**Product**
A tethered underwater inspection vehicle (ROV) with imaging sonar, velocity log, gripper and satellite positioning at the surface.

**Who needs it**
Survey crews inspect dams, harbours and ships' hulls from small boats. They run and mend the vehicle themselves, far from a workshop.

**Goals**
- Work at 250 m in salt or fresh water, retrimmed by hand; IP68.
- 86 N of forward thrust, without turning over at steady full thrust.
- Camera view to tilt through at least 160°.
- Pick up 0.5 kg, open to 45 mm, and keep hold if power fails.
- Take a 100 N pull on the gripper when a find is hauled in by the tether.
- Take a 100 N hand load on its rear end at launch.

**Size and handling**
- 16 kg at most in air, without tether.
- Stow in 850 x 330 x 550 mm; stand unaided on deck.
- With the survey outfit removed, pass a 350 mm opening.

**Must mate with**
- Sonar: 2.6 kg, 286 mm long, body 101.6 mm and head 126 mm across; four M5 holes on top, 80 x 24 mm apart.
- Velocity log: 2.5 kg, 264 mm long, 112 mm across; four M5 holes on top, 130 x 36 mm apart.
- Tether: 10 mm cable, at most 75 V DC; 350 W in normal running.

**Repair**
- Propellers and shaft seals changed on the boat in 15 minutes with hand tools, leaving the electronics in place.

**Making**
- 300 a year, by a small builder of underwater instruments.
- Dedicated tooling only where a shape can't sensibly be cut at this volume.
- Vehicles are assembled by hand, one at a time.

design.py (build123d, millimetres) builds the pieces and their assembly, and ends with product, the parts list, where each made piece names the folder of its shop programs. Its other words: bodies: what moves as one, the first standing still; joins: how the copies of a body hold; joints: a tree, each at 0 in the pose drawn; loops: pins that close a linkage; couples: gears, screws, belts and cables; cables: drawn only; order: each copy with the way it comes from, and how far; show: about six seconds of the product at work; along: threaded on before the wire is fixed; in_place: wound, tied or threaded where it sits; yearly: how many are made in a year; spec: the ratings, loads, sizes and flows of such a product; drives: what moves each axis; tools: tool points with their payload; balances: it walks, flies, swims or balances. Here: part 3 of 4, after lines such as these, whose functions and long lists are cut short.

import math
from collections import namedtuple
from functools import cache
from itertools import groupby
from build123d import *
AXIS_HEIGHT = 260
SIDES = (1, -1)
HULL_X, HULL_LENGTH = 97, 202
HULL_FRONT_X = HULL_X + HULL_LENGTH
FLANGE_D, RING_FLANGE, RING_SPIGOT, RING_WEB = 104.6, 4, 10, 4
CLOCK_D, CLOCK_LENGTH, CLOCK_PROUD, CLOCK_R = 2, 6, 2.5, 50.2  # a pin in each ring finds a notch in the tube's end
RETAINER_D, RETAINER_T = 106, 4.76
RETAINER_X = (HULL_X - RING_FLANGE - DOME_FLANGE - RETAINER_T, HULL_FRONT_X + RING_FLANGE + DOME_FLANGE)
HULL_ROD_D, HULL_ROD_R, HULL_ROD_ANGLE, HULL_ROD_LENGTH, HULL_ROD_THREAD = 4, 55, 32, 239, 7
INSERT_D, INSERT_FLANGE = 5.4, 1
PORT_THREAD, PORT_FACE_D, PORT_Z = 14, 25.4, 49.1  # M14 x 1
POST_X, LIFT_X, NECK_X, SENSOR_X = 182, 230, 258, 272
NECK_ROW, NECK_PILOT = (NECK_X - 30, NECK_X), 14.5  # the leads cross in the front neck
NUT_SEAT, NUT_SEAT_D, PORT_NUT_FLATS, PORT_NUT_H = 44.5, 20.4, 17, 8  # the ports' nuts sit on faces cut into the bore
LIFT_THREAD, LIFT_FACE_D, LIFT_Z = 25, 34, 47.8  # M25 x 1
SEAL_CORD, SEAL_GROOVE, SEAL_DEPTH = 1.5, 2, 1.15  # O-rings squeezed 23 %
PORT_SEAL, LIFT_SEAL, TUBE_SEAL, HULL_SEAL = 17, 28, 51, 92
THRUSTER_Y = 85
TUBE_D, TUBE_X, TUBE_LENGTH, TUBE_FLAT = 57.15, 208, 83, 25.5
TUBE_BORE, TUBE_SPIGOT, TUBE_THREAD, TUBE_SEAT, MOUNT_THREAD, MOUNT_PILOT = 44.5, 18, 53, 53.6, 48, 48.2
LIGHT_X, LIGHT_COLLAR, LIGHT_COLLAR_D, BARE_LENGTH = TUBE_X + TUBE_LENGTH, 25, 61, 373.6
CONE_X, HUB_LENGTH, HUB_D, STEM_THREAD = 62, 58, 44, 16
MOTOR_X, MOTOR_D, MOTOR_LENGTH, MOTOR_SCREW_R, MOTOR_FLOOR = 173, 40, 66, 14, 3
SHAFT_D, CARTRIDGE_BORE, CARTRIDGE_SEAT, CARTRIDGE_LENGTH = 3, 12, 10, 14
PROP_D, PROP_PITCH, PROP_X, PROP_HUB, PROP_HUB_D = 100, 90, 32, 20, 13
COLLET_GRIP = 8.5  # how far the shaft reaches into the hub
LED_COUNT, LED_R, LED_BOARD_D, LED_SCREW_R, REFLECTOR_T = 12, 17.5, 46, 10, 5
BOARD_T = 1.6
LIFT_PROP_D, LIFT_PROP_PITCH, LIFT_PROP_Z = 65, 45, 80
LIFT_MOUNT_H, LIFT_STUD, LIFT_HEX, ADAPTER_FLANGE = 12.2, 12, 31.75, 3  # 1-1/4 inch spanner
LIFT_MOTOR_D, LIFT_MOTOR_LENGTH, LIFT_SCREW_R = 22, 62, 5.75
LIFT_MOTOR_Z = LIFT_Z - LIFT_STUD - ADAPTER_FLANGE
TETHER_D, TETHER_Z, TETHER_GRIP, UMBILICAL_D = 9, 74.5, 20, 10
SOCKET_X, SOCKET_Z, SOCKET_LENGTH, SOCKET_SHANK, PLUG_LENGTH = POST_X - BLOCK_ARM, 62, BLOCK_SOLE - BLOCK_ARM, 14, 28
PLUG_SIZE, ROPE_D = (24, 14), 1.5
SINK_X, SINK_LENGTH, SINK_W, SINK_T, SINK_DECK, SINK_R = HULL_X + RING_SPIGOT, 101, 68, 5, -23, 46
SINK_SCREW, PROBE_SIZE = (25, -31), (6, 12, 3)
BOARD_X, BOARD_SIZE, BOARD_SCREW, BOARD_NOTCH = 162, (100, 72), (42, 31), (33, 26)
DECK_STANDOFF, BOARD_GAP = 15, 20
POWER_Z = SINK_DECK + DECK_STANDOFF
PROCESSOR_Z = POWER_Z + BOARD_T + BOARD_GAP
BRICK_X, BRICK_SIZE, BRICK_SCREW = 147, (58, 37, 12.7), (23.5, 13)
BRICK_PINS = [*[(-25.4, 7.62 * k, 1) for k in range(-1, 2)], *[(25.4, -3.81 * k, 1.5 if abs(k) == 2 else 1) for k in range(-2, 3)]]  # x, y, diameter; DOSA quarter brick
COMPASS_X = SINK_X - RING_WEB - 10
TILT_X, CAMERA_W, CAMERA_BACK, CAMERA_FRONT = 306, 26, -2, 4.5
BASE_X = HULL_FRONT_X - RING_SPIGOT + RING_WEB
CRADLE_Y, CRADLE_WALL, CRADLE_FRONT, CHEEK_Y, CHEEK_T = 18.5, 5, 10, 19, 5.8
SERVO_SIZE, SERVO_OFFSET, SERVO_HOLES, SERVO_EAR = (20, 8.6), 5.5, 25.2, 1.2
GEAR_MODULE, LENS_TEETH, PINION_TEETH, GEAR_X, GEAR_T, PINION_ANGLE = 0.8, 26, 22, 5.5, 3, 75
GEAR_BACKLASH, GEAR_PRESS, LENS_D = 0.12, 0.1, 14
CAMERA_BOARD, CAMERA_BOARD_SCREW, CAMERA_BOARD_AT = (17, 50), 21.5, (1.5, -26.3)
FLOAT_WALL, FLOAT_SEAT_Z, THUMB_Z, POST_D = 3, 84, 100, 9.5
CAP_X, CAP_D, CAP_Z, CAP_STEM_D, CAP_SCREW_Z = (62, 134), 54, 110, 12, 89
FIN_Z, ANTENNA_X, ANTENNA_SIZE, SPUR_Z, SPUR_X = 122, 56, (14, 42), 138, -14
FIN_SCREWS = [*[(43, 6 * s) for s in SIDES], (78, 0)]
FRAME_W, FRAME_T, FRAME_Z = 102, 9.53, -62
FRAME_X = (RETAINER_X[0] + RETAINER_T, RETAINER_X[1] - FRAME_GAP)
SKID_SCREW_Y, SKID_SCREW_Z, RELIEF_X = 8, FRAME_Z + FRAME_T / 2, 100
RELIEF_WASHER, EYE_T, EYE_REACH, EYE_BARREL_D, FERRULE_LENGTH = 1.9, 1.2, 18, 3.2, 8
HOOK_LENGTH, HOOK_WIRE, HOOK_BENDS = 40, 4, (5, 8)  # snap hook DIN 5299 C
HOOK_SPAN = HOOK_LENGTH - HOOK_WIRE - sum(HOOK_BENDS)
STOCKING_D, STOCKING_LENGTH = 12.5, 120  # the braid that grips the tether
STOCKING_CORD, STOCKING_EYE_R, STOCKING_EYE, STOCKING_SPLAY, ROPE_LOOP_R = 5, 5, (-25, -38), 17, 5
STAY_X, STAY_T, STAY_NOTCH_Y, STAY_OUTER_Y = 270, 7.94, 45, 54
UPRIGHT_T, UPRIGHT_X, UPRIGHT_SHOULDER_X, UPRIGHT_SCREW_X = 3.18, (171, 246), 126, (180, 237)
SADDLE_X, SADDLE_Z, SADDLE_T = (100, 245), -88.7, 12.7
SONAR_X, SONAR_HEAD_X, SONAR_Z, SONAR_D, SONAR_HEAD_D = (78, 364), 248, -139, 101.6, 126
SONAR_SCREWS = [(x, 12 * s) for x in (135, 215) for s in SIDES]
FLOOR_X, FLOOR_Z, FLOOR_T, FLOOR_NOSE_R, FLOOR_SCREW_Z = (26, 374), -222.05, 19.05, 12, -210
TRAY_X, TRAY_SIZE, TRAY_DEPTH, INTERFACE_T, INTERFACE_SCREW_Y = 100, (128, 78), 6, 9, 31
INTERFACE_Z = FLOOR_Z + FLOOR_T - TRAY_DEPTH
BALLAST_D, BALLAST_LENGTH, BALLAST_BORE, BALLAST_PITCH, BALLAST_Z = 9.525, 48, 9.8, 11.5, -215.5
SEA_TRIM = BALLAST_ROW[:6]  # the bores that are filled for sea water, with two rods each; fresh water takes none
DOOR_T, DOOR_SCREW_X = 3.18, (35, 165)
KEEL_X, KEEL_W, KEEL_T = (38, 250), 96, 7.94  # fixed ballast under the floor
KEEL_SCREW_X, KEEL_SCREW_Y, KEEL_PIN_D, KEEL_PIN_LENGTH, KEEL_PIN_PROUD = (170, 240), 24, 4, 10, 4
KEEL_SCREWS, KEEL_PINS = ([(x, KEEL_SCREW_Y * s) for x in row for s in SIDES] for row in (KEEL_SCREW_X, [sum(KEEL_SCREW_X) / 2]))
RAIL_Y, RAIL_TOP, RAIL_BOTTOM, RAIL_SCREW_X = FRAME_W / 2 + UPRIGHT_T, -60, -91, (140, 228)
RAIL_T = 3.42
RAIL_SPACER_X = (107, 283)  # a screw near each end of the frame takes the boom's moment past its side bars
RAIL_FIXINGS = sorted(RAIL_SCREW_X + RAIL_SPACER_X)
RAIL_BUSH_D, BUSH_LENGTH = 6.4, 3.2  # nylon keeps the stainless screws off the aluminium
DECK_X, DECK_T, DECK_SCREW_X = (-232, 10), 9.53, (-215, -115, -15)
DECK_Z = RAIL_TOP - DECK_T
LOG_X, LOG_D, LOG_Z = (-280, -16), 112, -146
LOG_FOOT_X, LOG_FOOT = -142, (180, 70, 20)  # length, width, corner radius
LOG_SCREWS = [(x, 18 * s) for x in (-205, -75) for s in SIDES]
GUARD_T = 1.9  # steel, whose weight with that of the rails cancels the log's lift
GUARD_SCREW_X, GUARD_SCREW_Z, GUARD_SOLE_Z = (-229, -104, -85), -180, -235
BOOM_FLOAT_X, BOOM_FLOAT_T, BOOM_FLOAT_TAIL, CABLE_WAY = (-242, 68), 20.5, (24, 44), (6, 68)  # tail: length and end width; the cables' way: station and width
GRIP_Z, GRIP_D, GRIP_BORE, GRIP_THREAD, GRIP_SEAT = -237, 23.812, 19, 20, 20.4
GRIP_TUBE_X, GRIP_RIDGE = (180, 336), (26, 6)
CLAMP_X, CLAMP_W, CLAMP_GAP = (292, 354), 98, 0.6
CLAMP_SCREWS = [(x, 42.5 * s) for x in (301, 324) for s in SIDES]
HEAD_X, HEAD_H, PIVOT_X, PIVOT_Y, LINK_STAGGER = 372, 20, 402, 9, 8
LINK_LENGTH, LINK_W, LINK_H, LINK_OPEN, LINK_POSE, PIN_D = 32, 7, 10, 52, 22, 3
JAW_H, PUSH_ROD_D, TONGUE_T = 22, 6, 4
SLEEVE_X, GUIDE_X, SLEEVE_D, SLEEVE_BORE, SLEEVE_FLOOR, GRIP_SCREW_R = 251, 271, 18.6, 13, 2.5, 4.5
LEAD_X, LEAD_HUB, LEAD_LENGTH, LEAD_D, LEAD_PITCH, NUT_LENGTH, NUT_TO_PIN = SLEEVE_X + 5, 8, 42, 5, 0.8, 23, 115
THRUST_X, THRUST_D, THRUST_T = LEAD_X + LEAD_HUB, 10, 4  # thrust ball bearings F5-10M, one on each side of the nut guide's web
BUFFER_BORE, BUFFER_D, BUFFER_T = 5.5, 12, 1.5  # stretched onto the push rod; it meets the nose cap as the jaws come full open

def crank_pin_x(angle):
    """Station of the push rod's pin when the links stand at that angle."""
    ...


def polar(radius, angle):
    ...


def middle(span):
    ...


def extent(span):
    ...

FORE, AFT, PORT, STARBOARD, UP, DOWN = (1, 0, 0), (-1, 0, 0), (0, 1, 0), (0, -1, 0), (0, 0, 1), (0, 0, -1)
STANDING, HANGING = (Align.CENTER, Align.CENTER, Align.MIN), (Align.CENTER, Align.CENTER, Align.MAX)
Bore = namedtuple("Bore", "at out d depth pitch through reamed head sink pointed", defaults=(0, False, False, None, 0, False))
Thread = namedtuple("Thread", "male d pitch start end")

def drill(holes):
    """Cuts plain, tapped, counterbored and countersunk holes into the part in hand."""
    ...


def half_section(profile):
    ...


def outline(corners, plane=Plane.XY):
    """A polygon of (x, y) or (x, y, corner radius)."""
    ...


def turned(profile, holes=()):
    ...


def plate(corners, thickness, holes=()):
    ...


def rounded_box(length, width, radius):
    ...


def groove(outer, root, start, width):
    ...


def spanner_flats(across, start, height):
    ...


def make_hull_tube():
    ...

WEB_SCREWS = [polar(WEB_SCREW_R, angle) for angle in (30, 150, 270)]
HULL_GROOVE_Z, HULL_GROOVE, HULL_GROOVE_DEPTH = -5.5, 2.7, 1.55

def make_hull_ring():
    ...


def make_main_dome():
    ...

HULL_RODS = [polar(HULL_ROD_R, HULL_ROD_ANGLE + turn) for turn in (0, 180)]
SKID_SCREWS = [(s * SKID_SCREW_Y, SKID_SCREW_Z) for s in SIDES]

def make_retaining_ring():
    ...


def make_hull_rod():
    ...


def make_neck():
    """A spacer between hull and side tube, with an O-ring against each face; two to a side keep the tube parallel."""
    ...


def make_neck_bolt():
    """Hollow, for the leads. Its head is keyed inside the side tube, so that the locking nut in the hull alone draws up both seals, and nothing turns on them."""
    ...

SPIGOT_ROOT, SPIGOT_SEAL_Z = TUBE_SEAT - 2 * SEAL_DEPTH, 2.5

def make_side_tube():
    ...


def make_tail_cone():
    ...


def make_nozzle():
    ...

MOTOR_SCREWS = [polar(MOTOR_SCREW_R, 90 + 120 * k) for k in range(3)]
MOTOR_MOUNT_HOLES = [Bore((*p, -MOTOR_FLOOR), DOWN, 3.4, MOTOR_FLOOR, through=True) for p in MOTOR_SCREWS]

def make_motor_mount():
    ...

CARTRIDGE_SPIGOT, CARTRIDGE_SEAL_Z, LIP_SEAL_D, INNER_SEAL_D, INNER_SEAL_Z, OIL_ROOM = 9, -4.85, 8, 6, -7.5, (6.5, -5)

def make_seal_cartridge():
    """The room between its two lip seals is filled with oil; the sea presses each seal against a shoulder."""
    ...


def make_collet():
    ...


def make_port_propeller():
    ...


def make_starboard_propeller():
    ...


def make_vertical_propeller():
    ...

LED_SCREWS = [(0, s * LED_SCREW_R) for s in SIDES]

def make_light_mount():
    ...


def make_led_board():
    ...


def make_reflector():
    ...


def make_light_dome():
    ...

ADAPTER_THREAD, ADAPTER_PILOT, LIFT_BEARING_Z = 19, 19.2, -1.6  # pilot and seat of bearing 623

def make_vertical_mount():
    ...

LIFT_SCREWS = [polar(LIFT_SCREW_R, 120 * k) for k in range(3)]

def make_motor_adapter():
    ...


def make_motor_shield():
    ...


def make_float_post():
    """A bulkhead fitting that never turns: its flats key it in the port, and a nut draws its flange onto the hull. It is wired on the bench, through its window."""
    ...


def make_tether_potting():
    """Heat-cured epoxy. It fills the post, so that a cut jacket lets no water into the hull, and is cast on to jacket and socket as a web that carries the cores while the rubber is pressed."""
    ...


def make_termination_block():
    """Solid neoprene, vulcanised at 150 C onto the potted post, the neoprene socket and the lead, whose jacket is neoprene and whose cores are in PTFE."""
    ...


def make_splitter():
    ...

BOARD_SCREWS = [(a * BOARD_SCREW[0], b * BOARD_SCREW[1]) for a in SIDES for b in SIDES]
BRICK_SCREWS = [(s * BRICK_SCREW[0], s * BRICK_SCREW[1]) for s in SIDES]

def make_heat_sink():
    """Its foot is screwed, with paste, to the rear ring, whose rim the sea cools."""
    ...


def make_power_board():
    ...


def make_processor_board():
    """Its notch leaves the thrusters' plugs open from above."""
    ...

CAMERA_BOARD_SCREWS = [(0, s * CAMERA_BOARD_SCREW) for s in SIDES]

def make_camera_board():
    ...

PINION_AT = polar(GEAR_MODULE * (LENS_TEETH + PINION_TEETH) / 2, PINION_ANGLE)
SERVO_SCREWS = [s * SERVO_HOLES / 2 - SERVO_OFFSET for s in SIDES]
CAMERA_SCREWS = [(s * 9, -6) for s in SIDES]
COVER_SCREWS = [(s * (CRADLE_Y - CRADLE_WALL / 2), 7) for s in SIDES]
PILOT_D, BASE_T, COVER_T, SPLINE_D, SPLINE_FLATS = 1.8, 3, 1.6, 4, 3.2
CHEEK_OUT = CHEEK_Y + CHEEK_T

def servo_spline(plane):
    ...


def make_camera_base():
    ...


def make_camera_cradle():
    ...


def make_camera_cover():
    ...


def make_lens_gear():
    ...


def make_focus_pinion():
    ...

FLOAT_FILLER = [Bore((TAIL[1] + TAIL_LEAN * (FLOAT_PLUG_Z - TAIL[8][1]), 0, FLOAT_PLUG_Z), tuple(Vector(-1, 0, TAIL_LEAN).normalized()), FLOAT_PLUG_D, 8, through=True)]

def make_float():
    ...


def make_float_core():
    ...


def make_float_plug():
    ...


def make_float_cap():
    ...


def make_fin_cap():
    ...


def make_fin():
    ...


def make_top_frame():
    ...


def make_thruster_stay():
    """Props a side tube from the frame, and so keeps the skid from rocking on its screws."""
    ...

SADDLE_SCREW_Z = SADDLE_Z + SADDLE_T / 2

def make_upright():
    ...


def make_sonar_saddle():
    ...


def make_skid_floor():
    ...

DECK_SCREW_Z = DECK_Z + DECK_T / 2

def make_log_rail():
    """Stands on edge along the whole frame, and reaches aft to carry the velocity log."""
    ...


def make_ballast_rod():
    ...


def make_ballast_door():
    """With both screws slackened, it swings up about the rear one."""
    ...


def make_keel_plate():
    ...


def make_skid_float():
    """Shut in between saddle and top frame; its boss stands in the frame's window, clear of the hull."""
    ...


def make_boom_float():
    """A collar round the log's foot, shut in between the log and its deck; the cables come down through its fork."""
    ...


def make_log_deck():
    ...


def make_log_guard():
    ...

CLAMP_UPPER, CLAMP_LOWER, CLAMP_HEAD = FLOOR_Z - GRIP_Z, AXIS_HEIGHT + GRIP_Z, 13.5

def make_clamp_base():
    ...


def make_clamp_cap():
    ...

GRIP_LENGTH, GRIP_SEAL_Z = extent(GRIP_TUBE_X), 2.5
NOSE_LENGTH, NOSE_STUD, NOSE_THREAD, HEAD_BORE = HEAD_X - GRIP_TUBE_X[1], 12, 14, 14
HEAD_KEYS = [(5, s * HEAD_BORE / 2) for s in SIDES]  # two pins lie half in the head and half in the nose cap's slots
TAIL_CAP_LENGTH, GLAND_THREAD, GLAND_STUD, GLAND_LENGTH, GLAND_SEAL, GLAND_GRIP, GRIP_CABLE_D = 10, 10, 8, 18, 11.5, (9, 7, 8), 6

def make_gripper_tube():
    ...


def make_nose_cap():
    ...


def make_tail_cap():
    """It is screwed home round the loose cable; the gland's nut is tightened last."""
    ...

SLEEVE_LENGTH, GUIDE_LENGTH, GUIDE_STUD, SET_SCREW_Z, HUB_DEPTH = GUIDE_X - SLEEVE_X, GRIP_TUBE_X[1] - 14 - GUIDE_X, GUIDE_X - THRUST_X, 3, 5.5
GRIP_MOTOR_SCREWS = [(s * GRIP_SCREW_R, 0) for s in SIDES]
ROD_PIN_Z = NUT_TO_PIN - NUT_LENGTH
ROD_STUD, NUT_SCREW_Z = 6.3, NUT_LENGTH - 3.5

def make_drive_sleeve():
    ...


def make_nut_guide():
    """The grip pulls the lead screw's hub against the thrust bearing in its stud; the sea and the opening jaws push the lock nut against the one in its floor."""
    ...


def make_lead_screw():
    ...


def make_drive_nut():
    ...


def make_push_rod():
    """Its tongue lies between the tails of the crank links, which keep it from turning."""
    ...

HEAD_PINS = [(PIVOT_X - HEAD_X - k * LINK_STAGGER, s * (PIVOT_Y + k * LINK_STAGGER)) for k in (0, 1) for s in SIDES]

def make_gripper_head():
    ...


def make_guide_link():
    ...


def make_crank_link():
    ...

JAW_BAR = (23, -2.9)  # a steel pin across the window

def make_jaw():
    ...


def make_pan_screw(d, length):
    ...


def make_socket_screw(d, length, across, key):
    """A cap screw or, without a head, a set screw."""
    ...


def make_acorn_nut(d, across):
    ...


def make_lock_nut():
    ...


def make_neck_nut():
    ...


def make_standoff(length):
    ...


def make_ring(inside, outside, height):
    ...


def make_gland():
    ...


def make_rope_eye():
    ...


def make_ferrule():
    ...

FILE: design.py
def make_snap_hook():
    narrow, wide = HOOK_BENDS
    lean = math.degrees(math.asin((wide - narrow) / HOOK_SPAN))
    with BuildPart() as hook:
        with BuildLine(Plane.XZ):
            throat = CenterArc((0, 0), narrow, 180 + lean, 180 - 2 * lean)
            crown = CenterArc((0, HOOK_SPAN), wide, -lean, 180 + 2 * lean)
            gate = Line(throat @ 1, crown @ 0)
            Line(crown @ 1, throat @ 0)
        hinge_plane = Plane(Plane.XZ.from_local_coords(gate @ 0)).rotated((0, lean, 0))
        with BuildSketch(hinge_plane):
            Circle(HOOK_WIRE / 2)
        sweep()
        with Locations(hinge_plane):
            add(turned([(0, 1), (HOOK_WIRE + 1, 1, 0.3), (HOOK_WIRE + 1, gate.length - 2, 0.3), (0, gate.length - 2)]))
    return hook.part

def make_tether_grip():
    """A braided stocking, laced onto the tether, which tightens as its eye is pulled."""
    eye = Plane((STOCKING_EYE[0], 0, STOCKING_EYE[1])).rotated((0, STOCKING_SPLAY, 0))
    legs = [-(STOCKING_EYE[0] + s * polar(STOCKING_EYE_R, STOCKING_SPLAY)[0]) / math.sin(math.radians(STOCKING_SPLAY)) for s in SIDES]
    with BuildPart() as cord:
        with BuildLine(Plane.XZ):
            bight = CenterArc((0, 0), STOCKING_EYE_R, 180, 180)
            Line((-STOCKING_EYE_R, legs[1]), bight @ 0)
            Line(bight @ 1, (STOCKING_EYE_R, legs[0]))
        with BuildSketch(Plane((-STOCKING_EYE_R, 0, legs[1]))):
            Circle(STOCKING_CORD / 2)
        sweep()
    with BuildPart() as grip:
        revolve(half_section([(0, 0), (STOCKING_D, 0, 0.6), (STOCKING_D, STOCKING_LENGTH, 0.6), (0, STOCKING_LENGTH)]), Axis.Z)
        add(eye * cord.part)
        Cylinder(UMBILICAL_D / 2, STOCKING_LENGTH, align=STANDING, mode=Mode.SUBTRACT)
    return grip.part


def make_leak_probe():
    return plate(rounded_box(*PROBE_SIZE[:2], 1), PROBE_SIZE[2])


def make_o_ring(inside, cord):
    with BuildPart() as ring:
        Torus((inside + cord) / 2, cord / 2)
    return ring.part


def make_lip_seal(shaft, outside, height):
    """Free, its lip is smaller than the shaft and its rim larger than the seat."""
    section = [(0.2, 0), (1.03, 0), (1.03, height), (0.76, height), (0.68, 0.8), (0.36, 0.8), (0.2, height), (-0.11, height), (-0.11, height - 0.5)]
    return turned([(shaft + share * (outside - shaft), z) for share, z in section])


def make_pin(length, d=PIN_D):
    return turned([(0, 0), (d, 0, 0.3), (d, length, 0.3), (0, length)])


def make_knurled_pin(length):
    """The ridges at its upper end bite into plastic."""
    with BuildPart() as pin:
        add(make_pin(length))
        with BuildSketch(Plane.XY.offset(length - 0.5)):
            with PolarLocations(PIN_D / 2 - 0.2, 12):
                Rectangle(0.38, 0.38, rotation=45)
        extrude(amount=-3.2)
    return pin.part


def make_nylon_insert(bore=4.1, outside=INSERT_D, length=4.5, flange=8.4):
    return turned([(bore, -length), (outside, -length), (outside, 0), (flange, 0), (flange, INSERT_FLANGE), (bore, INSERT_FLANGE)])


def make_thumb_screw():
    with BuildPart() as screw:
        revolve(half_section([(0, -25.4), (6.35, -25.4, 0.6), (6.35, 0), (15, 0), (15, 3), (19, 3, 0.5), (19, 10, 0.8), (0, 10)]), Axis.Z)
        with PolarLocations(9.7, 24):
            Cylinder(0.6, 11, align=STANDING, mode=Mode.SUBTRACT)
    return screw.part


MOTOR_HOLES = [Bore((*p, 0), DOWN, 3, 7, 0.5, True) for p in MOTOR_SCREWS]
LIFT_MOTOR_HOLES = [Bore((*p, 0), UP, 2, 4.5, 0.4, True) for p in LIFT_SCREWS]
GRIP_MOTOR_HOLES = [Bore((*p, 0), UP, 2, 4.5, 0.4, True) for p in GRIP_MOTOR_SCREWS]
GRIP_MOTOR_LENGTH = 52


def make_thruster_motor():
    return turned([(16, -2), (16, 0), (MOTOR_D, 0, 0.6), (MOTOR_D, MOTOR_LENGTH, 1), (0, MOTOR_LENGTH), (0, MOTOR_LENGTH - 2), (5.06, MOTOR_LENGTH - 2), (5.06, 58), (19, 58), (19, 9), (5.06, 9), (5.06, -2)], MOTOR_HOLES)


def make_thruster_rotor():
    """Its ground shaft slides through the cone's bearing, and thickens by a long taper."""
    tip, shoulder = PROP_X - COLLET_GRIP - MOTOR_X, CONE_X + CARTRIDGE_SEAT + 5 - MOTOR_X
    return turned([(0, tip), (SHAFT_D, tip, 0.3), (SHAFT_D, shoulder), (5, shoulder + 10), (5, 9.1), (18, 9.1), (18, 57.9), (5, 57.9), (5, 63), (0, 63)])


def make_vertical_motor():
    return turned([(0, -LIFT_MOTOR_LENGTH), (LIFT_MOTOR_D, -LIFT_MOTOR_LENGTH, 0.6), *groove(LIFT_MOTOR_D, 21.4, -17.5, 0.5), (LIFT_MOTOR_D, 0, 0.3), (6.96, 0), (6.96, 2), (4.06, 2), (4.06, -7), (14, -7), (14, -10.2), (0, -10.2)], LIFT_MOTOR_HOLES)


def make_vertical_shaft():
    tip, shoulder = LIFT_PROP_Z + COLLET_GRIP - LIFT_MOTOR_Z, LIFT_Z + LIFT_BEARING_Z - 0.3 - LIFT_MOTOR_Z
    return turned([(0, -10.1), (13, -10.1), (13, -7.1), (4, -7.1), (4, shoulder - 2), (SHAFT_D, shoulder), (SHAFT_D, tip, 0.3), (0, tip)])


def make_gripper_motor():
    return turned([(0, -GRIP_MOTOR_LENGTH), (16, -GRIP_MOTOR_LENGTH, 0.6), *groove(16, 15.4, -24, 0.5), (16, 0, 0.3), (4.94, 0), (4.94, 1.5), (3.04, 1.5), (3.04, -6), (10, -6), (10, -9.2), (0, -9.2)], GRIP_MOTOR_HOLES)


def make_gripper_shaft():
    with BuildPart() as shaft:
        revolve(half_section([(0, -9.1), (9, -9.1), (9, -6.1), (SHAFT_D - 0.02, -6.1), (SHAFT_D - 0.02, 10.3, 0.2), (0, 10.3)]), Axis.Z)
        with Locations((0, 2, 4)):
            Box(4, 2, 7, align=STANDING, mode=Mode.SUBTRACT)
    return shaft.part


def make_servo():
    with BuildPart() as servo:
        with Locations((-SERVO_OFFSET, 0, -3)):
            Box(*SERVO_SIZE, 16)
        with Locations((-SERVO_OFFSET, 0)):
            Box(SERVO_HOLES + 4.4, SERVO_SIZE[1], SERVO_EAR, align=STANDING)
        Cylinder(3.6, 7, align=STANDING)
        drill([Bore((0, 0, 7), UP, SPLINE_D + 0.06, 4), *[Bore((x, 0, SERVO_EAR), UP, 2.3, SERVO_EAR) for x in SERVO_SCREWS]])
    return servo.part


def make_servo_output():
    with BuildPart() as output:
        with Locations((0, 0, 3.1)):
            Cylinder(SPLINE_D / 2, 4.3, align=STANDING)
        extrude(servo_spline(Plane.XY.offset(7.4)), 2.6)
    return output.part


CAMERA_HOLES = [*[Bore((*p, CAMERA_BACK), DOWN, 2, 4.5, 0.4, True) for p in CAMERA_SCREWS], Bore((0, 0, CAMERA_FRONT), UP, 12, 5, 0.5, True)]  # M12 x 0.5 lens mount


def make_camera():
    with BuildPart() as camera:
        extrude(outline(rounded_box(CAMERA_W, CAMERA_W, 2), Plane.XY.offset(CAMERA_BACK)), CAMERA_FRONT - CAMERA_BACK, dir=UP)
        drill(CAMERA_HOLES)
    return camera.part


def make_lens():
    return turned([(0, 0.5), (12, 0.5), (12, GEAR_X), (LENS_D, GEAR_X), (LENS_D, 9.5), (LENS_D - 0.4, 9.5), (LENS_D - 0.4, 24, 0.4), (11, 24), (11, 23), (0, 24.5, 0, -11)])


def make_converter():
    with BuildPart() as brick:
        add(plate(rounded_box(*BRICK_SIZE[:2], 2), BRICK_SIZE[2], BRICK_HOLES))
        for x, y, d in BRICK_PINS:
            with Locations((x, y, BRICK_SIZE[2])):
                Cylinder(d / 2, 4.6, align=STANDING)
    return brick.part


BRICK_HOLES = [Bore((*p, 0), DOWN, 3, 7, 0.5, True) for p in BRICK_SCREWS]


def make_compass():
    with BuildPart() as compass:
        extrude(outline([(-38, 6, 2), (38, 6, 2), (38, 23.4, 3.6), (-38, 23.4, 3.6)]), BOARD_T, dir=DOWN)
        with Locations((-12, 15, -BOARD_T), (2, 15, -BOARD_T)):
            Box(7, 7, 1.2, align=HANGING)
        with Locations((18, 18, 0)):
            Box(8, 4, 4, align=STANDING)
        drill([Bore((*p, 0), UP, 3.2, BOARD_T) for p in WEB_SCREWS[:2]])
    return compass.part


def make_desiccant():
    with BuildPart() as pack:
        Box(20, 42, 11)
        fillet(pack.edges().filter_by(Axis.X), 5)
        fillet(pack.faces().sort_by(Axis.X)[0].edges(), 4)
    return pack.part


def make_pressure_sensor():
    with BuildPart() as sensor:
        revolve(half_section([(0, -7), (PORT_THREAD, -7, 0.6), (PORT_THREAD, 0), (24, 0), (24, 3), (21, 3), (21, 9), (14, 9), (14, 13, 1), (3, 13), (3, 10), (0, 10)]), Axis.Z)
        spanner_flats(19.05, 3, 6)
        extrude(outline(rounded_box(25, 25, 1.5), Plane.XY.offset(1.9)), 1.6, dir=UP)
    return sensor.part


PLUG_PINS = [(4 * k, 2.2) for k in range(-2, 3)] + [(4 * k + 2, -2.2) for k in range(-2, 2)]


def contact_sockets(z):
    drill([Bore((*p, z), UP, 1.6, 5.5) for p in PLUG_PINS])


def make_accessory_socket():
    with BuildPart() as socket:
        extrude(outline(rounded_box(*PLUG_SIZE, 2.5)), SOCKET_LENGTH, dir=UP)
        revolve(half_section([(0, -SOCKET_SHANK), (12, -SOCKET_SHANK, 0.5), *groove(12, 10, -10, 4), (12, 0), (0, 0)]), Axis.Z)
        contact_sockets(SOCKET_LENGTH)
    return socket.part


def make_accessory_plug(passes_on):
    with BuildPart() as plug:
        extrude(outline(rounded_box(*PLUG_SIZE, 2.5)), PLUG_LENGTH if passes_on else 18, dir=UP)
        chamfer(plug.edges().group_by(Axis.Z)[0], 0.6)
        with Locations(*PLUG_PINS):
            Cylinder(0.8, 5, align=HANGING)
        if passes_on:
            contact_sockets(PLUG_LENGTH)
        else:
            loft([outline(rounded_box(*PLUG_SIZE, 2.5), Plane.XY.offset(18)), outline(rounded_box(9, 9, 4), Plane.XY.offset(32))])
    return plug.part


TETHER_PLUG_LENGTH = 164


def make_tether_connector():
    """Plug and socket, mated; each is moulded onto its cable."""
    with BuildPart() as connector:
        revolve(half_section([(TETHER_D, 0), (11, 0), (15, 12), (21, 13), *groove(21, 19.5, 36, 2), (21, 70, 1), (16, 70), (16, 125), (11.5, TETHER_PLUG_LENGTH), (TETHER_D, TETHER_PLUG_LENGTH)]), Axis.Z)
        with PolarLocations(10.7, 24, 7.5):  # the locking sleeve's grip
            Cylinder(0.7, 37, align=STANDING, mode=Mode.SUBTRACT)
    return connector.part


def make_antenna():
    return turned([(0, 0), (ANTENNA_SIZE[0], 0), (*ANTENNA_SIZE, 1), (0, ANTENNA_SIZE[1])])


def make_antenna_plug():
    return turned([(0, -8), (7.4, -8, 0.6), (7.4, 0), (10, 0), (9, 12), (7, 30, 1), (0, 30)])


def housing_screw(place, out, sunk=2.2):
    return Bore(place, out, 3, sunk + 8, 0.5, True, head=(7, sunk))


def rim_screws(x, diameter, angles):
    return [housing_screw((x, *polar(diameter / 2, turn)), (0, *polar(1, turn))) for angle in angles for turn in (angle, 180 - angle)]


SONAR_HOLES = [Bore((x - SONAR_X[0], y, SADDLE_Z - SONAR_Z), UP, 5, 10, 0.8, True) for x, y in SONAR_SCREWS]
SONAR_COVER = [*rim_screws(27, SONAR_D, [-5]), *rim_screws(extent(SONAR_X) - 52, SONAR_HEAD_D, [-8]), *[housing_screw((extent(SONAR_X), y, z), FORE, 30) for y in (-17, 17) for z in (-46, 46)]]


def make_sonar():
    length, neck, radius = extent(SONAR_X), SONAR_HEAD_X - SONAR_X[0], SONAR_HEAD_D / 2
    pad = SADDLE_Z - SONAR_Z
    with BuildPart() as sonar:
        with Locations(Plane.YZ):
            add(turned([(0, 0), (SONAR_D, 0, 3), *groove(SONAR_D, SONAR_D - 1.6, 14, 1), (SONAR_D, neck), (SONAR_HEAD_D, neck, 4), *groove(SONAR_HEAD_D, SONAR_HEAD_D - 1.6, neck + 22, 1),
                        (SONAR_HEAD_D, length - 48), (60, length, 0, -52), (0, length)]))
        with BuildSketch():  # the acoustic window curves about an upright axis
            with Locations((length - 70, 0)):
                Rectangle(80, 150, align=(Align.MIN, Align.CENTER))
                Circle(69.5, mode=Mode.SUBTRACT)
        extrude(amount=radius + 1, both=True, mode=Mode.SUBTRACT)
        with Locations((neck / 2 + 10, 0, pad)):
            Box(neck - 24, 38, 10, align=HANGING)
            Box(neck - 22, 60, 5, align=STANDING, mode=Mode.SUBTRACT)
        with Locations(Plane((0, 0, -9), z_dir=AFT)):
            add(turned([(0, 0), (15, 0), *groove(15, 13, 7, 2), (15, 20, 1.5), (0, 20)]))
        with BuildSketch(Plane((0, 0, -9), z_dir=AFT)):
            RegularPolygon(11, 6)
        extrude(amount=5)
        drill(SONAR_HOLES + SONAR_COVER)
    return sonar.part


INTERFACE_BOOTS, BOOT_H = [(44, 20), (62, -20)], 14


def make_sonar_interface():
    with BuildPart() as module:
        extrude(outline(rounded_box(TRAY_SIZE[0] - 0.6, TRAY_SIZE[1] - 0.6, 8)), INTERFACE_T, dir=UP)
        with Locations(*[(x - TRAY_X, y, INTERFACE_T) for x, y in INTERFACE_BOOTS]):
            Cone(7, 5, BOOT_H, align=STANDING)
        drill([Bore((0, s * INTERFACE_SCREW_Y, 0), DOWN, 3.4, INTERFACE_T) for s in SIDES])
    return module.part


LOG_HOLES = [*[Bore((x - LOG_X[0], y, DECK_Z - LOG_Z), UP, 5, 12, 0.8, True) for x, y in LOG_SCREWS], *[Bore((x - LOG_X[0], s * LOG_D / 2, GUARD_SCREW_Z - LOG_Z), (0, s, 0), 5, 15, 0.8, True) for s in SIDES for x in GUARD_SCREW_X]]
LOG_COVER = rim_screws(extent(LOG_X) - 31, LOG_D - 1, [50, -12])


def make_velocity_log():
    length = extent(LOG_X)
    with BuildPart() as log:
        with Locations(Plane.YZ):
            add(turned([(0, 0), (36, 0), (LOG_D - 1, 36, 0, -38), *groove(LOG_D - 1, LOG_D - 3, 40, 1), *groove(LOG_D - 1, LOG_D - 3, length - 41, 1), (LOG_D - 1, length - 36), (36, length, 0, -38), (0, length)]))
        with BuildSketch(Plane((LOG_FOOT_X - LOG_X[0], 0, DECK_Z - LOG_Z))):
            RectangleRounded(*LOG_FOOT)
        extrude(amount=-45)
        with BuildSketch(Plane((length / 2 + 4, 0, GUARD_SCREW_Z - LOG_Z))):
            RectangleRounded(188, LOG_D, 4)
        extrude(amount=7, both=True)
        with Locations((length / 2 + 22, 0, -78)):  # the transducer looks down between the guards
            add(turned([(0, 0.6), (84, 0.6), (84, 0), (96, 0, 2), (96, 40), (0, 40)]))
        with Locations(Plane((length - 20, 0, 36), z_dir=FORE)):
            Cylinder(6.5, 20, align=STANDING)
        drill(LOG_HOLES + LOG_COVER)
    return log.part


# ---------------------------------------------------------------- places

ACROSS = {FORE: PORT, AFT: STARBOARD, PORT: AFT, STARBOARD: FORE, UP: FORE, DOWN: FORE}


def point(x, y, z):
    return [x, y, z + AXIS_HEIGHT]


def at(x, y, z, out=UP, across=None):
    """The place of a piece whose z points along out."""
    return Location(Plane(tuple(point(x, y, z)), x_dir=across or ACROSS[out], z_dir=out))


HULL_ENDS = [at(HULL_X, 0, 0, AFT), at(HULL_FRONT_X, 0, 0, FORE)]
RETAINER_FACES = [(RETAINER_X[0], AFT), (RETAINER_X[1] + RETAINER_T, FORE)]
INSERTS = [at(x, *p, out) for spots in (HULL_RODS, SKID_SCREWS) for x, out in RETAINER_FACES for p in spots]
NECKS = [at(x, s * PORT_Z, 0, (0, s, 0)) for s in SIDES for x in NECK_ROW]
POST, SENSOR = at(POST_X, 0, PORT_Z), at(SENSOR_X, 0, PORT_Z)
PORT_FACES = [*NECKS, *[at(x, s * (THRUSTER_Y - TUBE_FLAT), 0, (0, -s, 0)) for s in SIDES for x in NECK_ROW], POST, SENSOR]
MOTORS = [at(MOTOR_X, s * THRUSTER_Y, 0, FORE) for s in SIDES]
CONES = [at(CONE_X, s * THRUSTER_Y, 0, FORE) for s in SIDES]
LIGHTS = [at(LIGHT_X, s * THRUSTER_Y, 0, FORE) for s in SIDES]
BEARINGS = [*[cone * Pos(0, 0, CARTRIDGE_SEAT) for cone in CONES], at(LIFT_X, 0, LIFT_Z + LIFT_BEARING_Z)]
CARTRIDGES = [*[at(CONE_X, s * THRUSTER_Y, 0, AFT) for s in SIDES], at(LIFT_X, 0, LIFT_Z + LIFT_MOUNT_H)]
HUBS = [*[at(PROP_X, s * THRUSTER_Y, 0, AFT, UP) for s in SIDES], at(LIFT_X, 0, LIFT_PROP_Z)]
LIFT_MOTOR = at(LIFT_X, 0, LIFT_MOTOR_Z)
LENS = at(TILT_X, 0, 0, FORE)
SERVOS = [at(TILT_X, CHEEK_OUT + SERVO_EAR, 0, STARBOARD, UP), LENS * Pos(*PINION_AT, CAMERA_BACK)]
CAMERA_BOARD_PLACE = at(TILT_X + CAMERA_BOARD_AT[0], CAMERA_BOARD_AT[1], 0, STARBOARD)
PLUG_X = [SOCKET_X - SOCKET_LENGTH - k * PLUG_LENGTH for k in range(3)]
TETHER_PLUG, TETHER_WAY = Vector(-219, 0, -47), Vector(-1, 0, -0.165).normalized()
LOOP_FERRULE, LOOP_WAY, BRIDLE = Vector(78, 0, 51), Vector(-7, 0, -5).normalized(), Vector(5, 0, -2)
STOCKING_MOUTH, STOCKING_WAY, HOOK_WAY = Vector(-418, 0, -73.5), Vector(-10, 0, 1).normalized(), Vector(-10, 0, -1).normalized()
STOCKING_UP, HOOK_UP = (Vector(PORT).cross(way) for way in (STOCKING_WAY, HOOK_WAY))
HOOK_CROWN = STOCKING_MOUTH + STOCKING_UP * STOCKING_EYE[0] + STOCKING_WAY * STOCKING_EYE[1] - HOOK_WAY * (STOCKING_EYE_R - (STOCKING_CORD + HOOK_WIRE) / 2)
HOOK_THROAT = HOOK_CROWN - HOOK_WAY * (HOOK_BENDS[1] + HOOK_SPAN)
ROPE_LOOP = HOOK_THROAT - HOOK_WAY * (HOOK_BENDS[0] + ROPE_LOOP_R - (HOOK_WIRE + ROPE_D) / 2)
END_FERRULE, END_WAY = Vector(-298, 0, -79), Vector(-7, 0, -4).normalized()
END_UP = Vector(PORT).cross(END_WAY)
SONAR, LOG = at(SONAR_X[0], 0, SONAR_Z), at(LOG_X[0], 0, LOG_Z)
GLAND_X = GRIP_TUBE_X[0] - TAIL_CAP_LENGTH
THRUST_BEARINGS = [at(THRUST_X, 0, GRIP_Z, FORE), at(GUIDE_X + THRUST_T, 0, GRIP_Z, AFT)]
CRANK_PIN_X = crank_pin_x(LINK_POSE)
LINK_ROOTS = [(HEAD_X + x, y) for x, y in HEAD_PINS]
LINK_TIPS = [(x + polar(LINK_LENGTH, LINK_POSE)[0], y + math.copysign(polar(LINK_LENGTH, LINK_POSE)[1], y)) for x, y in LINK_ROOTS]
JAW_BARS = [(x + JAW_BAR[0], y + s * JAW_BAR[1]) for (x, y), s in zip(LINK_TIPS, SIDES)]
LINKS = [at(*p, GRIP_Z, (0, 0, s), (*polar(1, s * LINK_POSE), 0)) for p, s in zip(LINK_ROOTS, SIDES * 2)]


def on_gripper(x, out=FORE):
    return at(x, 0, GRIP_Z, out)


def from_both_sides(stations, y, z):
    return [at(x, s * y, z, (0, s, 0)) for s in SIDES for x in stations]


def side_plates(inner, thickness):
    return [at(0, y, 0, STARBOARD) for y in (inner + thickness, -inner)]


def copies(piece, places, rise=0):
    return [place * Pos(0, 0, rise) * piece for place in places]


if __name__ == "__main__":
    assembly = Compound(children=[
        at(HULL_X, 0, 0, FORE) * make_hull_tube(),  # Hull tube-1
        *copies(make_hull_ring(), HULL_ENDS),  # Hull ring
        *copies(make_pin(CLOCK_LENGTH, CLOCK_D + 0.01), [end * Pos(0, CLOCK_R) for end in HULL_ENDS], -CLOCK_PROUD),  # Ring pin
        *copies(make_o_ring(HULL_SEAL, 2), HULL_ENDS, HULL_GROOVE_Z + HULL_GROOVE / 2),  # Hull O-ring
        *copies(make_o_ring(HULL_SEAL, 2), HULL_ENDS, RING_FLANGE - HULL_GROOVE_DEPTH / 2),  # Dome O-ring
        *copies(make_main_dome(), HULL_ENDS, RING_FLANGE),  # Main dome
        *copies(make_retaining_ring(), [at(x, 0, 0, FORE) for x in RETAINER_X]),  # Retaining ring
        *copies(make_nylon_insert(), INSERTS),  # Nylon insert
        *copies(make_hull_rod(), [at(HULL_X + (HULL_LENGTH - HULL_ROD_LENGTH) / 2, *p, FORE) for p in HULL_RODS]),  # Hull rod
        *copies(make_acorn_nut(4, 7), INSERTS[:4], INSERT_FLANGE),  # Rod nut
        *copies(make_o_ring(PORT_SEAL, SEAL_CORD), PORT_FACES, -SEAL_DEPTH / 2),  # Port O-ring
        *copies(make_neck(), NECKS),  # Neck
        *copies(make_neck_bolt(), NECKS),  # Neck bolt
        *copies(make_neck_nut(), [*NECKS, POST], NUT_SEAT - PORT_Z),  # Neck nut
        *copies(make_side_tube(), [at(TUBE_X, s * THRUSTER_Y, 0, FORE, (0, s, 0)) for s in SIDES]),  # Side tube
        *copies(make_o_ring(TUBE_SEAL, SEAL_CORD), [*[at(TUBE_X, s * THRUSTER_Y, 0, AFT) for s in SIDES], *LIGHTS], SPIGOT_SEAL_Z),  # Tube O-ring
        *copies(make_motor_mount(), MOTORS),  # Motor mount
        *copies(make_thruster_motor(), MOTORS),  # Thruster motor
        *copies(make_thruster_rotor(), MOTORS),  # Thruster rotor
        *copies(make_socket_screw(3, 8, 5.5, 2.5), [m * Location(Plane(h.at, z_dir=DOWN)) for m in MOTORS for h in MOTOR_MOUNT_HOLES]),  # Motor screw
        *copies(make_tail_cone(), CONES),  # Tail cone
        *copies(make_ring(5.3, 10, 4), BEARINGS),  # Bearing outer ring
        *copies(make_ring(SHAFT_D, 5.2, 4), BEARINGS),  # Bearing inner ring
        *copies(make_nozzle(), [at(0, s * THRUSTER_Y, 0, FORE, (0, 1, 1)) for s in SIDES]),  # Nozzle
        *copies(make_seal_cartridge(), CARTRIDGES),  # Seal cartridge
        *copies(make_o_ring(10, 1), CARTRIDGES, CARTRIDGE_SEAL_Z),  # Cartridge O-ring
        *copies(make_lip_seal(SHAFT_D, INNER_SEAL_D, 2), CARTRIDGES, INNER_SEAL_Z),  # Inner lip seal
        *copies(make_lip_seal(SHAFT_D, LIP_SEAL_D, 2), CARTRIDGES, CARTRIDGE_LENGTH - 3.5),  # Lip seal
        CARTRIDGES[2] * Pos(0, 0, CARTRIDGE_LENGTH - 1.5) * make_ring(3.6, LIP_SEAL_D + 0.08, 1.5),  # Seal washer-1
        *copies(make_collet(), HUBS),  # Collet
        HUBS[0] * make_port_propeller(),  # Port propeller-1
        HUBS[1] * make_starboard_propeller(),  # Starboard propeller-1
        HUBS[2] * make_vertical_propeller(),  # Vertical propeller-1
        *copies(make_acorn_nut(6, 10), HUBS, PROP_HUB),  # Propeller nut
        *copies(make_light_mount(), LIGHTS, TUBE_SPIGOT),  # Light mount
        *copies(make_led_board(), LIGHTS, LIGHT_COLLAR),  # LED board
        *copies(make_reflector(), LIGHTS, LIGHT_COLLAR + BOARD_T),  # Reflector
        *copies(make_pan_screw(2.5, 12), [light * Pos(*p) for light in LIGHTS for p in LED_SCREWS], LIGHT_COLLAR + BOARD_T + REFLECTOR_T),  # Reflector screw
        *copies(make_light_dome(), LIGHTS),  # Light dome
        at(LIFT_X, 0, LIFT_Z) * make_vertical_mount(),  # Vertical mount-1
        at(LIFT_X, 0, LIFT_Z - SEAL_DEPTH / 2) * make_o_ring(LIFT_SEAL, SEAL_CORD),  # Mount O-ring-1
        LIFT_MOTOR * make_motor_adapter(),  # Motor adapter-1
        LIFT_MOTOR * make_vertical_motor(),  # Vertical motor-1
        LIFT_MOTOR * make_vertical_shaft(),  # Vertical shaft-1
        LIFT_MOTOR * Pos(0, 0, -LIFT_MOTOR_LENGTH) * make_motor_shield(),  # Motor shield-1
        *copies(make_socket_screw(2, 6, 3.8, 1.5), [LIFT_MOTOR * Pos(*p) for p in LIFT_SCREWS], ADAPTER_FLANGE),  # Adapter screw
        at(LIFT_X, 0, 0) * make_splitter(),  # Splitter-1
        POST * make_termination_block(),  # Termination block-1
        POST * make_tether_potting(),  # Tether potting-1
        POST * make_float_post(),  # Float post-1
        SENSOR * make_pressure_sensor(),  # Pressure sensor-1
        at(SOCKET_X, 0, SOCKET_Z, AFT) * make_accessory_socket(),  # Accessory socket-1
        *copies(make_accessory_plug(True), [at(x, 0, SOCKET_Z, AFT) for x in PLUG_X[:2]]),  # Pass-through plug
        at(PLUG_X[2], 0, SOCKET_Z, AFT) * make_accessory_plug(False),  # Gripper plug-1
        at(*TETHER_PLUG, tuple(TETHER_WAY), PORT) * make_tether_connector(),  # Tether plug-1
        at(SINK_X, 0, 0) * make_heat_sink(),  # Heat sink-1
        *copies(make_pan_screw(3, 10), [at(SINK_X - RING_WEB, s * SINK_SCREW[0], SINK_SCREW[1], AFT) for s in SIDES]),  # Heat sink screw
        at(SINK_X + SINK_T, 0, PROBE_SIZE[1] / 2 - SINK_R, FORE) * make_leak_probe(),  # Leak probe-1
        at(BRICK_X, 0, SINK_DECK) * make_converter(),  # Converter-1
        *copies(make_pan_screw(3, 10), [at(BRICK_X + x, y, SINK_DECK - SINK_T, DOWN) for x, y in BRICK_SCREWS]),  # Converter screw
        *copies(make_standoff(DECK_STANDOFF), [at(BOARD_X + x, y, SINK_DECK) for x, y in BOARD_SCREWS]),  # Deck standoff
        *copies(make_standoff(10), [at(SINK_X - RING_WEB, *p, AFT) for p in WEB_SCREWS[:2]]),  # Short standoff
        at(BOARD_X, 0, POWER_Z) * make_power_board(),  # Power board-1
        *copies(make_standoff(BOARD_GAP), [at(BOARD_X + x, y, POWER_Z + BOARD_T) for x, y in BOARD_SCREWS]),  # Long standoff
        at(BOARD_X, 0, PROCESSOR_Z) * make_processor_board(),  # Processor board-1
        at(COMPASS_X, 0, 0, FORE) * make_compass(),  # Compass module-1
        *copies(make_pan_screw(3, 6), [*[at(BOARD_X + x, y, PROCESSOR_Z) for x, y in BOARD_SCREWS], *[at(COMPASS_X, *p, AFT) for p in WEB_SCREWS[:2]]], BOARD_T),  # Board screw
        at(SINK_X - RING_WEB - 10, 0, -32.5) * make_desiccant(),  # Desiccant pack-1
        at(TILT_X, 0, 0) * make_camera_base(),  # Camera base-1
        *copies(make_pan_screw(3, 8), [at(BASE_X + BASE_T, *p, FORE) for p in WEB_SCREWS]),  # Camera base screw
        at(TILT_X, 0, 0) * make_camera_cradle(),  # Camera cradle-1

        at(TILT_X, -6 - CRADLE_Y, 0, PORT) * make_knurled_pin(10),  # Tilt pin-1
        *copies(make_servo(), SERVOS),  # Servo
        *copies(make_servo_output(), SERVOS),  # Servo output
        *copies(make_pan_screw(2.2, 6.5), [*[SERVOS[0] * Location(Plane((x, 0, 0), z_dir=DOWN)) for x in SERVO_SCREWS], *[SERVOS[1] * Pos(x, 0, SERVO_EAR) for x in SERVO_SCREWS]]),  # Servo screw
        LENS * make_camera(),  # Camera-1
        LENS * make_lens(),  # Lens-1
        *copies(make_pan_screw(2, 8), [at(TILT_X + CAMERA_BACK - CRADLE_WALL, *p, AFT) for p in CAMERA_SCREWS]),  # Camera screw
        LENS * Location((0, 0, GEAR_X), PINION_ANGLE + (180 + (180 + PINION_ANGLE) * PINION_TEETH) / LENS_TEETH) * make_lens_gear(),  # Lens gear-1
        LENS * Pos(*PINION_AT, GEAR_X) * make_focus_pinion(),  # Focus pinion-1
        LENS * Pos(0, 0, CRADLE_FRONT) * make_camera_cover(),  # Camera cover-1
        *copies(make_pan_screw(2.2, 6.5), [LENS * Pos(*p) for p in COVER_SCREWS], CRADLE_FRONT + COVER_T),  # Cover screw
        CAMERA_BOARD_PLACE * make_camera_board(),  # Camera board-1
        *copies(make_pan_screw(2, 6), [CAMERA_BOARD_PLACE * Pos(*p) for p in CAMERA_BOARD_SCREWS], BOARD_T),  # Camera board screw
        at(0, 0, 0) * make_float(),  # Float-1
        at(0, 0, 0) * make_float_core(),  # Float core-1
        at(*FLOAT_FILLER[0].at, FLOAT_FILLER[0].out, PORT) * make_float_plug(),  # Float plug-1
        at(CAP_X[1], 0, CAP_Z) * make_float_cap(),  # Float cap-1
        at(CAP_X[0], 0, CAP_Z) * make_fin_cap(),  # Fin cap-1
        *copies(make_ring(5.3, 19, 1.2), [at(x, 0, CAP_SCREW_Z, DOWN) for x in CAP_X]),  # Cap washer
        *copies(make_pan_screw(5, 12), [at(x, 0, CAP_SCREW_Z, DOWN) for x in CAP_X], 1.2),  # Cap screw
        at(POST_X, 0, THUMB_Z) * make_thumb_screw(),  # Thumb screw-1
        at(CAP_X[0], 0, FIN_Z) * make_fin(),  # Fin-1
        at(ANTENNA_X, 0, FIN_Z) * make_antenna(),  # Antenna-1
        at(SPUR_X, 0, SPUR_Z, AFT) * make_antenna_plug(),  # Antenna plug-1
        *copies(make_pan_screw(3.5, 16), [at(*p, CAP_Z + 6, DOWN) for p in FIN_SCREWS]),  # Fin screw
        at(middle(FRAME_X), 0, FRAME_Z) * make_top_frame(),  # Top frame-1
        *copies(make_pan_screw(3.5, 19.05), INSERTS[4:], INSERT_FLANGE),  # Skid screw
        *copies(make_ring(3.5, 9, 2), [at(FRAME_X[1], *p, FORE) for p in SKID_SCREWS]),  # Frame washer
        at(RELIEF_X, 0, FRAME_Z, DOWN) * make_ring(4.4, 13, RELIEF_WASHER),  # Strain relief washer-1
        at(RELIEF_X, 0, FRAME_Z - RELIEF_WASHER, DOWN) * make_rope_eye(),  # Rope eye-1
        at(RELIEF_X, 0, FRAME_Z - RELIEF_WASHER - EYE_T, DOWN) * make_pan_screw(4.17, 9.53),  # Strain relief screw-1
        *copies(make_ferrule(), [at(*LOOP_FERRULE, tuple(LOOP_WAY), PORT), at(*BRIDLE, AFT, UP), at(*END_FERRULE, tuple(END_WAY), tuple(END_UP))]),  # Ferrule
        at(*HOOK_THROAT, tuple(HOOK_WAY), PORT) * make_snap_hook(),  # Snap hook-1
        at(*STOCKING_MOUTH, tuple(STOCKING_WAY), tuple(STOCKING_UP)) * make_tether_grip(),  # Tether grip-1
        *copies(make_thruster_stay(), [at(STAY_X - s * STAY_T / 2, 0, 0, (s, 0, 0)) for s in SIDES]),  # Thruster stay
        *copies(make_pan_screw(3, 20), from_both_sides([STAY_X], STAY_OUTER_Y, SKID_SCREW_Z)),  # Stay screw
        *copies(make_upright(), side_plates(FRAME_W / 2, UPRIGHT_T)),  # Upright
        at(middle(SADDLE_X), 0, SADDLE_Z) * make_sonar_saddle(),  # Sonar saddle-1
        at(0, 0, 0) * make_skid_float(),  # Skid float-1
        SONAR * make_sonar(),  # Sonar-1
        *copies(make_pan_screw(5, 16), [at(*p, SADDLE_Z + 8) for p in SONAR_SCREWS]),  # Sonar screw
        at(middle(FLOOR_X), 0, FLOOR_Z) * make_skid_floor(),  # Skid floor-1
        at(TRAY_X, 0, INTERFACE_Z) * make_sonar_interface(),  # Sonar interface-1
        *copies(make_pan_screw(3, 20), [at(TRAY_X, s * INTERFACE_SCREW_Y, INTERFACE_Z + INTERFACE_T) for s in SIDES]),  # Interface screw
        *copies(make_pan_screw(4, 16), from_both_sides(UPRIGHT_SCREW_X, RAIL_Y, SADDLE_SCREW_Z) + from_both_sides(UPRIGHT_SCREW_X, RAIL_Y, FLOOR_SCREW_Z)),  # Upright screw
        *copies(make_log_rail(), side_plates(RAIL_Y, RAIL_T)),  # Log rail
        *copies(make_ring(5.1, FRAME_T, UPRIGHT_T), from_both_sides(RAIL_SPACER_X, FRAME_W / 2, SKID_SCREW_Z)),  # Rail spacer
        *copies(make_nylon_insert(5.1, RAIL_BUSH_D, BUSH_LENGTH, 10), from_both_sides(RAIL_FIXINGS, RAIL_Y + RAIL_T, SKID_SCREW_Z)),  # Rail bush
        *copies(make_pan_screw(5, 25), from_both_sides(RAIL_FIXINGS, RAIL_Y + RAIL_T, SKID_SCREW_Z), INSERT_FLANGE),  # Rail screw
        *copies(make_ballast_rod(), [at(x, FRAME_W / 2 - k * BALLAST_LENGTH, BALLAST_Z, STARBOARD) for k in (1, 0) for x in SEA_TRIM]),  # Ballast rod
        at(0, FRAME_W / 2 + DOOR_T, 0, STARBOARD) * make_ballast_door(),  # Ballast door-1
        *copies(make_pan_screw(4, 12), [at(x, FRAME_W / 2, FLOOR_SCREW_Z, PORT) for x in DOOR_SCREW_X], DOOR_T),  # Door screw
        *copies(make_pin(KEEL_PIN_LENGTH, KEEL_PIN_D), [at(*p, FLOOR_Z) for p in KEEL_PINS], -KEEL_PIN_PROUD),  # Keel pin
        at(0, 0, FLOOR_Z - KEEL_T) * make_keel_plate(),  # Keel plate-1
        *copies(make_pan_screw(4, 20), [at(*p, FLOOR_Z, DOWN) for p in KEEL_SCREWS], KEEL_T),  # Keel screw
        at(middle(DECK_X), 0, DECK_Z) * make_log_deck(),  # Log deck-1
        at(0, 0, DECK_Z - BOOM_FLOAT_T) * make_boom_float(),  # Boom float-1
        *copies(make_nylon_insert(length=BUSH_LENGTH), from_both_sides(DECK_SCREW_X, RAIL_Y + RAIL_T, DECK_SCREW_Z)),  # Deck bush
        *copies(make_pan_screw(4, 20), from_both_sides(DECK_SCREW_X, RAIL_Y + RAIL_T, DECK_SCREW_Z), INSERT_FLANGE),  # Deck screw
        LOG * make_velocity_log(),  # Velocity log-1
        *copies(make_pan_screw(3, 6), [unit * Location(Plane(h.at, z_dir=h.out).offset(-h.head[1])) for unit, holes in ((SONAR, SONAR_COVER), (LOG, LOG_COVER)) for h in holes]),  # Housing screw
        *copies(make_log_guard(), side_plates(LOG_D / 2, GUARD_T)),  # Log guard
        *copies(make_pan_screw(5, 16), [at(*p, RAIL_TOP - 4) for p in LOG_SCREWS] + from_both_sides(GUARD_SCREW_X, LOG_D / 2 + GUARD_T, GUARD_SCREW_Z)),  # Log screw
        at(CLAMP_X[0], 0, GRIP_Z, DOWN) * make_clamp_base(),  # Clamp base-1
        at(CLAMP_X[0], 0, GRIP_Z) * make_clamp_cap(),  # Clamp cap-1
        *copies(make_pan_screw(4, 35), [at(*p, CLAMP_HEAD - AXIS_HEIGHT, DOWN) for p in CLAMP_SCREWS]),  # Clamp screw
        on_gripper(GRIP_TUBE_X[0]) * make_gripper_tube(),  # Gripper tube-1
        on_gripper(GRIP_TUBE_X[1]) * make_nose_cap(),  # Nose cap-1
        on_gripper(GRIP_TUBE_X[0], AFT) * make_tail_cap(),  # Tail cap-1
        on_gripper(GLAND_X, AFT) * make_gland(),  # Cable gland-1
        on_gripper(GLAND_X - GLAND_GRIP[1], AFT) * make_ring(GRIP_CABLE_D - 0.6, GLAND_GRIP[0], GLAND_GRIP[2]),  # Gland seal-1
        on_gripper(GLAND_X - SEAL_DEPTH / 2) * make_o_ring(GLAND_SEAL, SEAL_CORD),  # Gland O-ring-1
        *copies(make_o_ring(18, SEAL_CORD), [on_gripper(GRIP_TUBE_X[1]), on_gripper(GRIP_TUBE_X[0], AFT)], -GRIP_SEAL_Z),  # Gripper O-ring
        on_gripper(HEAD_X + NOSE_STUD - 3) * make_lip_seal(PUSH_ROD_D, 10, 3),  # Rod seal-1
        on_gripper(SLEEVE_X) * make_drive_sleeve(),  # Drive sleeve-1
        on_gripper(SLEEVE_X) * make_gripper_motor(),  # Gripper motor-1
        on_gripper(SLEEVE_X) * make_gripper_shaft(),  # Gripper shaft-1
        *copies(make_socket_screw(2, 6, 3.8, 1.5), [on_gripper(SLEEVE_X + SLEEVE_FLOOR) * Pos(*p) for p in GRIP_MOTOR_SCREWS]),  # Gripper motor screw
        on_gripper(LEAD_X) * make_lead_screw(),  # Lead screw-1
        *copies(make_ring(LEAD_D + 0.02, THRUST_D - 0.2, THRUST_T / 2 - 0.04), THRUST_BEARINGS),  # Thrust bearing shaft ring
        *copies(make_ring(LEAD_D + 0.2, THRUST_D, THRUST_T / 2), THRUST_BEARINGS, THRUST_T / 2),  # Thrust bearing housing ring
        on_gripper(GUIDE_X) * make_nut_guide(),  # Nut guide-1
        on_gripper(GUIDE_X + THRUST_T) * make_lock_nut(),  # Lock nut-1
        *copies(make_socket_screw(2.5, 3, 0, 1.3), [at(LEAD_X + SET_SCREW_Z, 0, GRIP_Z + 1), at(CRANK_PIN_X - NUT_TO_PIN + NUT_SCREW_Z, 0, GRIP_Z + LEAD_D / 2)], 3),  # Set screw
        on_gripper(CRANK_PIN_X - NUT_TO_PIN) * make_drive_nut(),  # Drive nut-1
        on_gripper(CRANK_PIN_X - ROD_PIN_Z) * make_push_rod(),  # Push rod-1
        on_gripper(CRANK_PIN_X - ROD_PIN_Z) * make_ring(BUFFER_BORE, BUFFER_D, BUFFER_T),  # Buffer washer-1
        at(CRANK_PIN_X, 0, GRIP_Z - LINK_H / 2) * make_pin(LINK_H),  # Crank pin-1
        at(HEAD_X, 0, GRIP_Z) * make_gripper_head(),  # Gripper head-1
        *copies(make_crank_link(), LINKS[:2]),  # Crank link
        *copies(make_guide_link(), LINKS[2:]),  # Guide link
        *copies(make_jaw(), [at(*p, GRIP_Z, (0, 0, s)) for p, s in zip(LINK_TIPS, SIDES)]),  # Jaw
        *copies(make_knurled_pin(HEAD_H), [at(*p, GRIP_Z - HEAD_H / 2) for p in LINK_ROOTS + LINK_TIPS + JAW_BARS + [(HEAD_X + x, y) for x, y in HEAD_KEYS]]),  # Link pin
    ])


# ---------------------------------------------------------------- the product

ALUMINIUM, STAINLESS, ACETAL, NYLON = "aluminium 6061-T6", "stainless steel 316", "acetal (POM)", "PA6-GF30"
BLACK, ANODISED_BLACK, HULL_GREY, JAW_GREY = "black plastic", "#232426 anodised aluminium", "#b4b9b9 anodised aluminium", "#3c3d3f plastic"


def listed(threads=(), holes=()):
    """Threads about z and tapped holes, as the product lists them."""
    return [*[{"male": t.male, "d": t.d, "pitch": t.pitch, "from": [0, 0, t.start], "to": [0, 0, t.end]} for t in threads],
            *[{"male": False, "d": h.d, "pitch": h.pitch, "from": list(Vector(h.at) - Vector(h.out) * (h.head[1] if h.head else 0)), "to": list(Vector(h.at) - Vector(h.out) * h.depth)} for h in holes if h.pitch]]


def made(name, material, finish, threads=(), holes=()):
    return {name: {"folder": name.lower().replace(" ", "_"), "material": material, "finish": finish, **({"threads": listed(threads, holes)} if threads or holes else {})}}


def bought(sold_as, material, finish, grams, threads=(), holes=()):
    return {"bought": sold_as, "material": material, "finish": finish, "grams": grams, **({"threads": listed(threads, holes)} if threads or holes else {})}


def stainless(standard):
    return {"bought": standard, "material": STAINLESS, "finish": "stainless steel"}


def o_ring(inside, cord=SEAL_CORD):
    return {"bought": f"ORING {inside}x{cord}", "material": "rubber NBR", "finish": "black rubber"}


def inch_screw(sold_as, d, per_inch, length, grams):
    return bought(sold_as, STAINLESS, "stainless steel", grams, [Thread(True, d, round(25.4 / per_inch, 3), 0, -length)])


def some(name, *numbers):
    return [f"{name}-{n}" for n in numbers]


def first(name, count, after=0):
    return some(name, *range(after + 1, after + count + 1))


def put(names, way=None, travel=30):
    return {"put": [names] if isinstance(names, str) else names, **({"from": list(way), "travel": travel} if way else {})}


def poured(name):
    return {"put": [name], "in_place": "poured"}


def group(name, way, travel, *steps):
    return [{"group": name, "steps": list(steps)}, put(f"@{name}", way, travel)]


def from_each_side(name, count, after=0):
    return [put(first(name, count, after + k * count), (0, s, 0), 45) for k, s in enumerate(SIDES)]


def closed_by(holes, after=0):
    return [put(f"Housing screw-{n}", hole.out, 45) for n, hole in enumerate(holes, after + 1)]
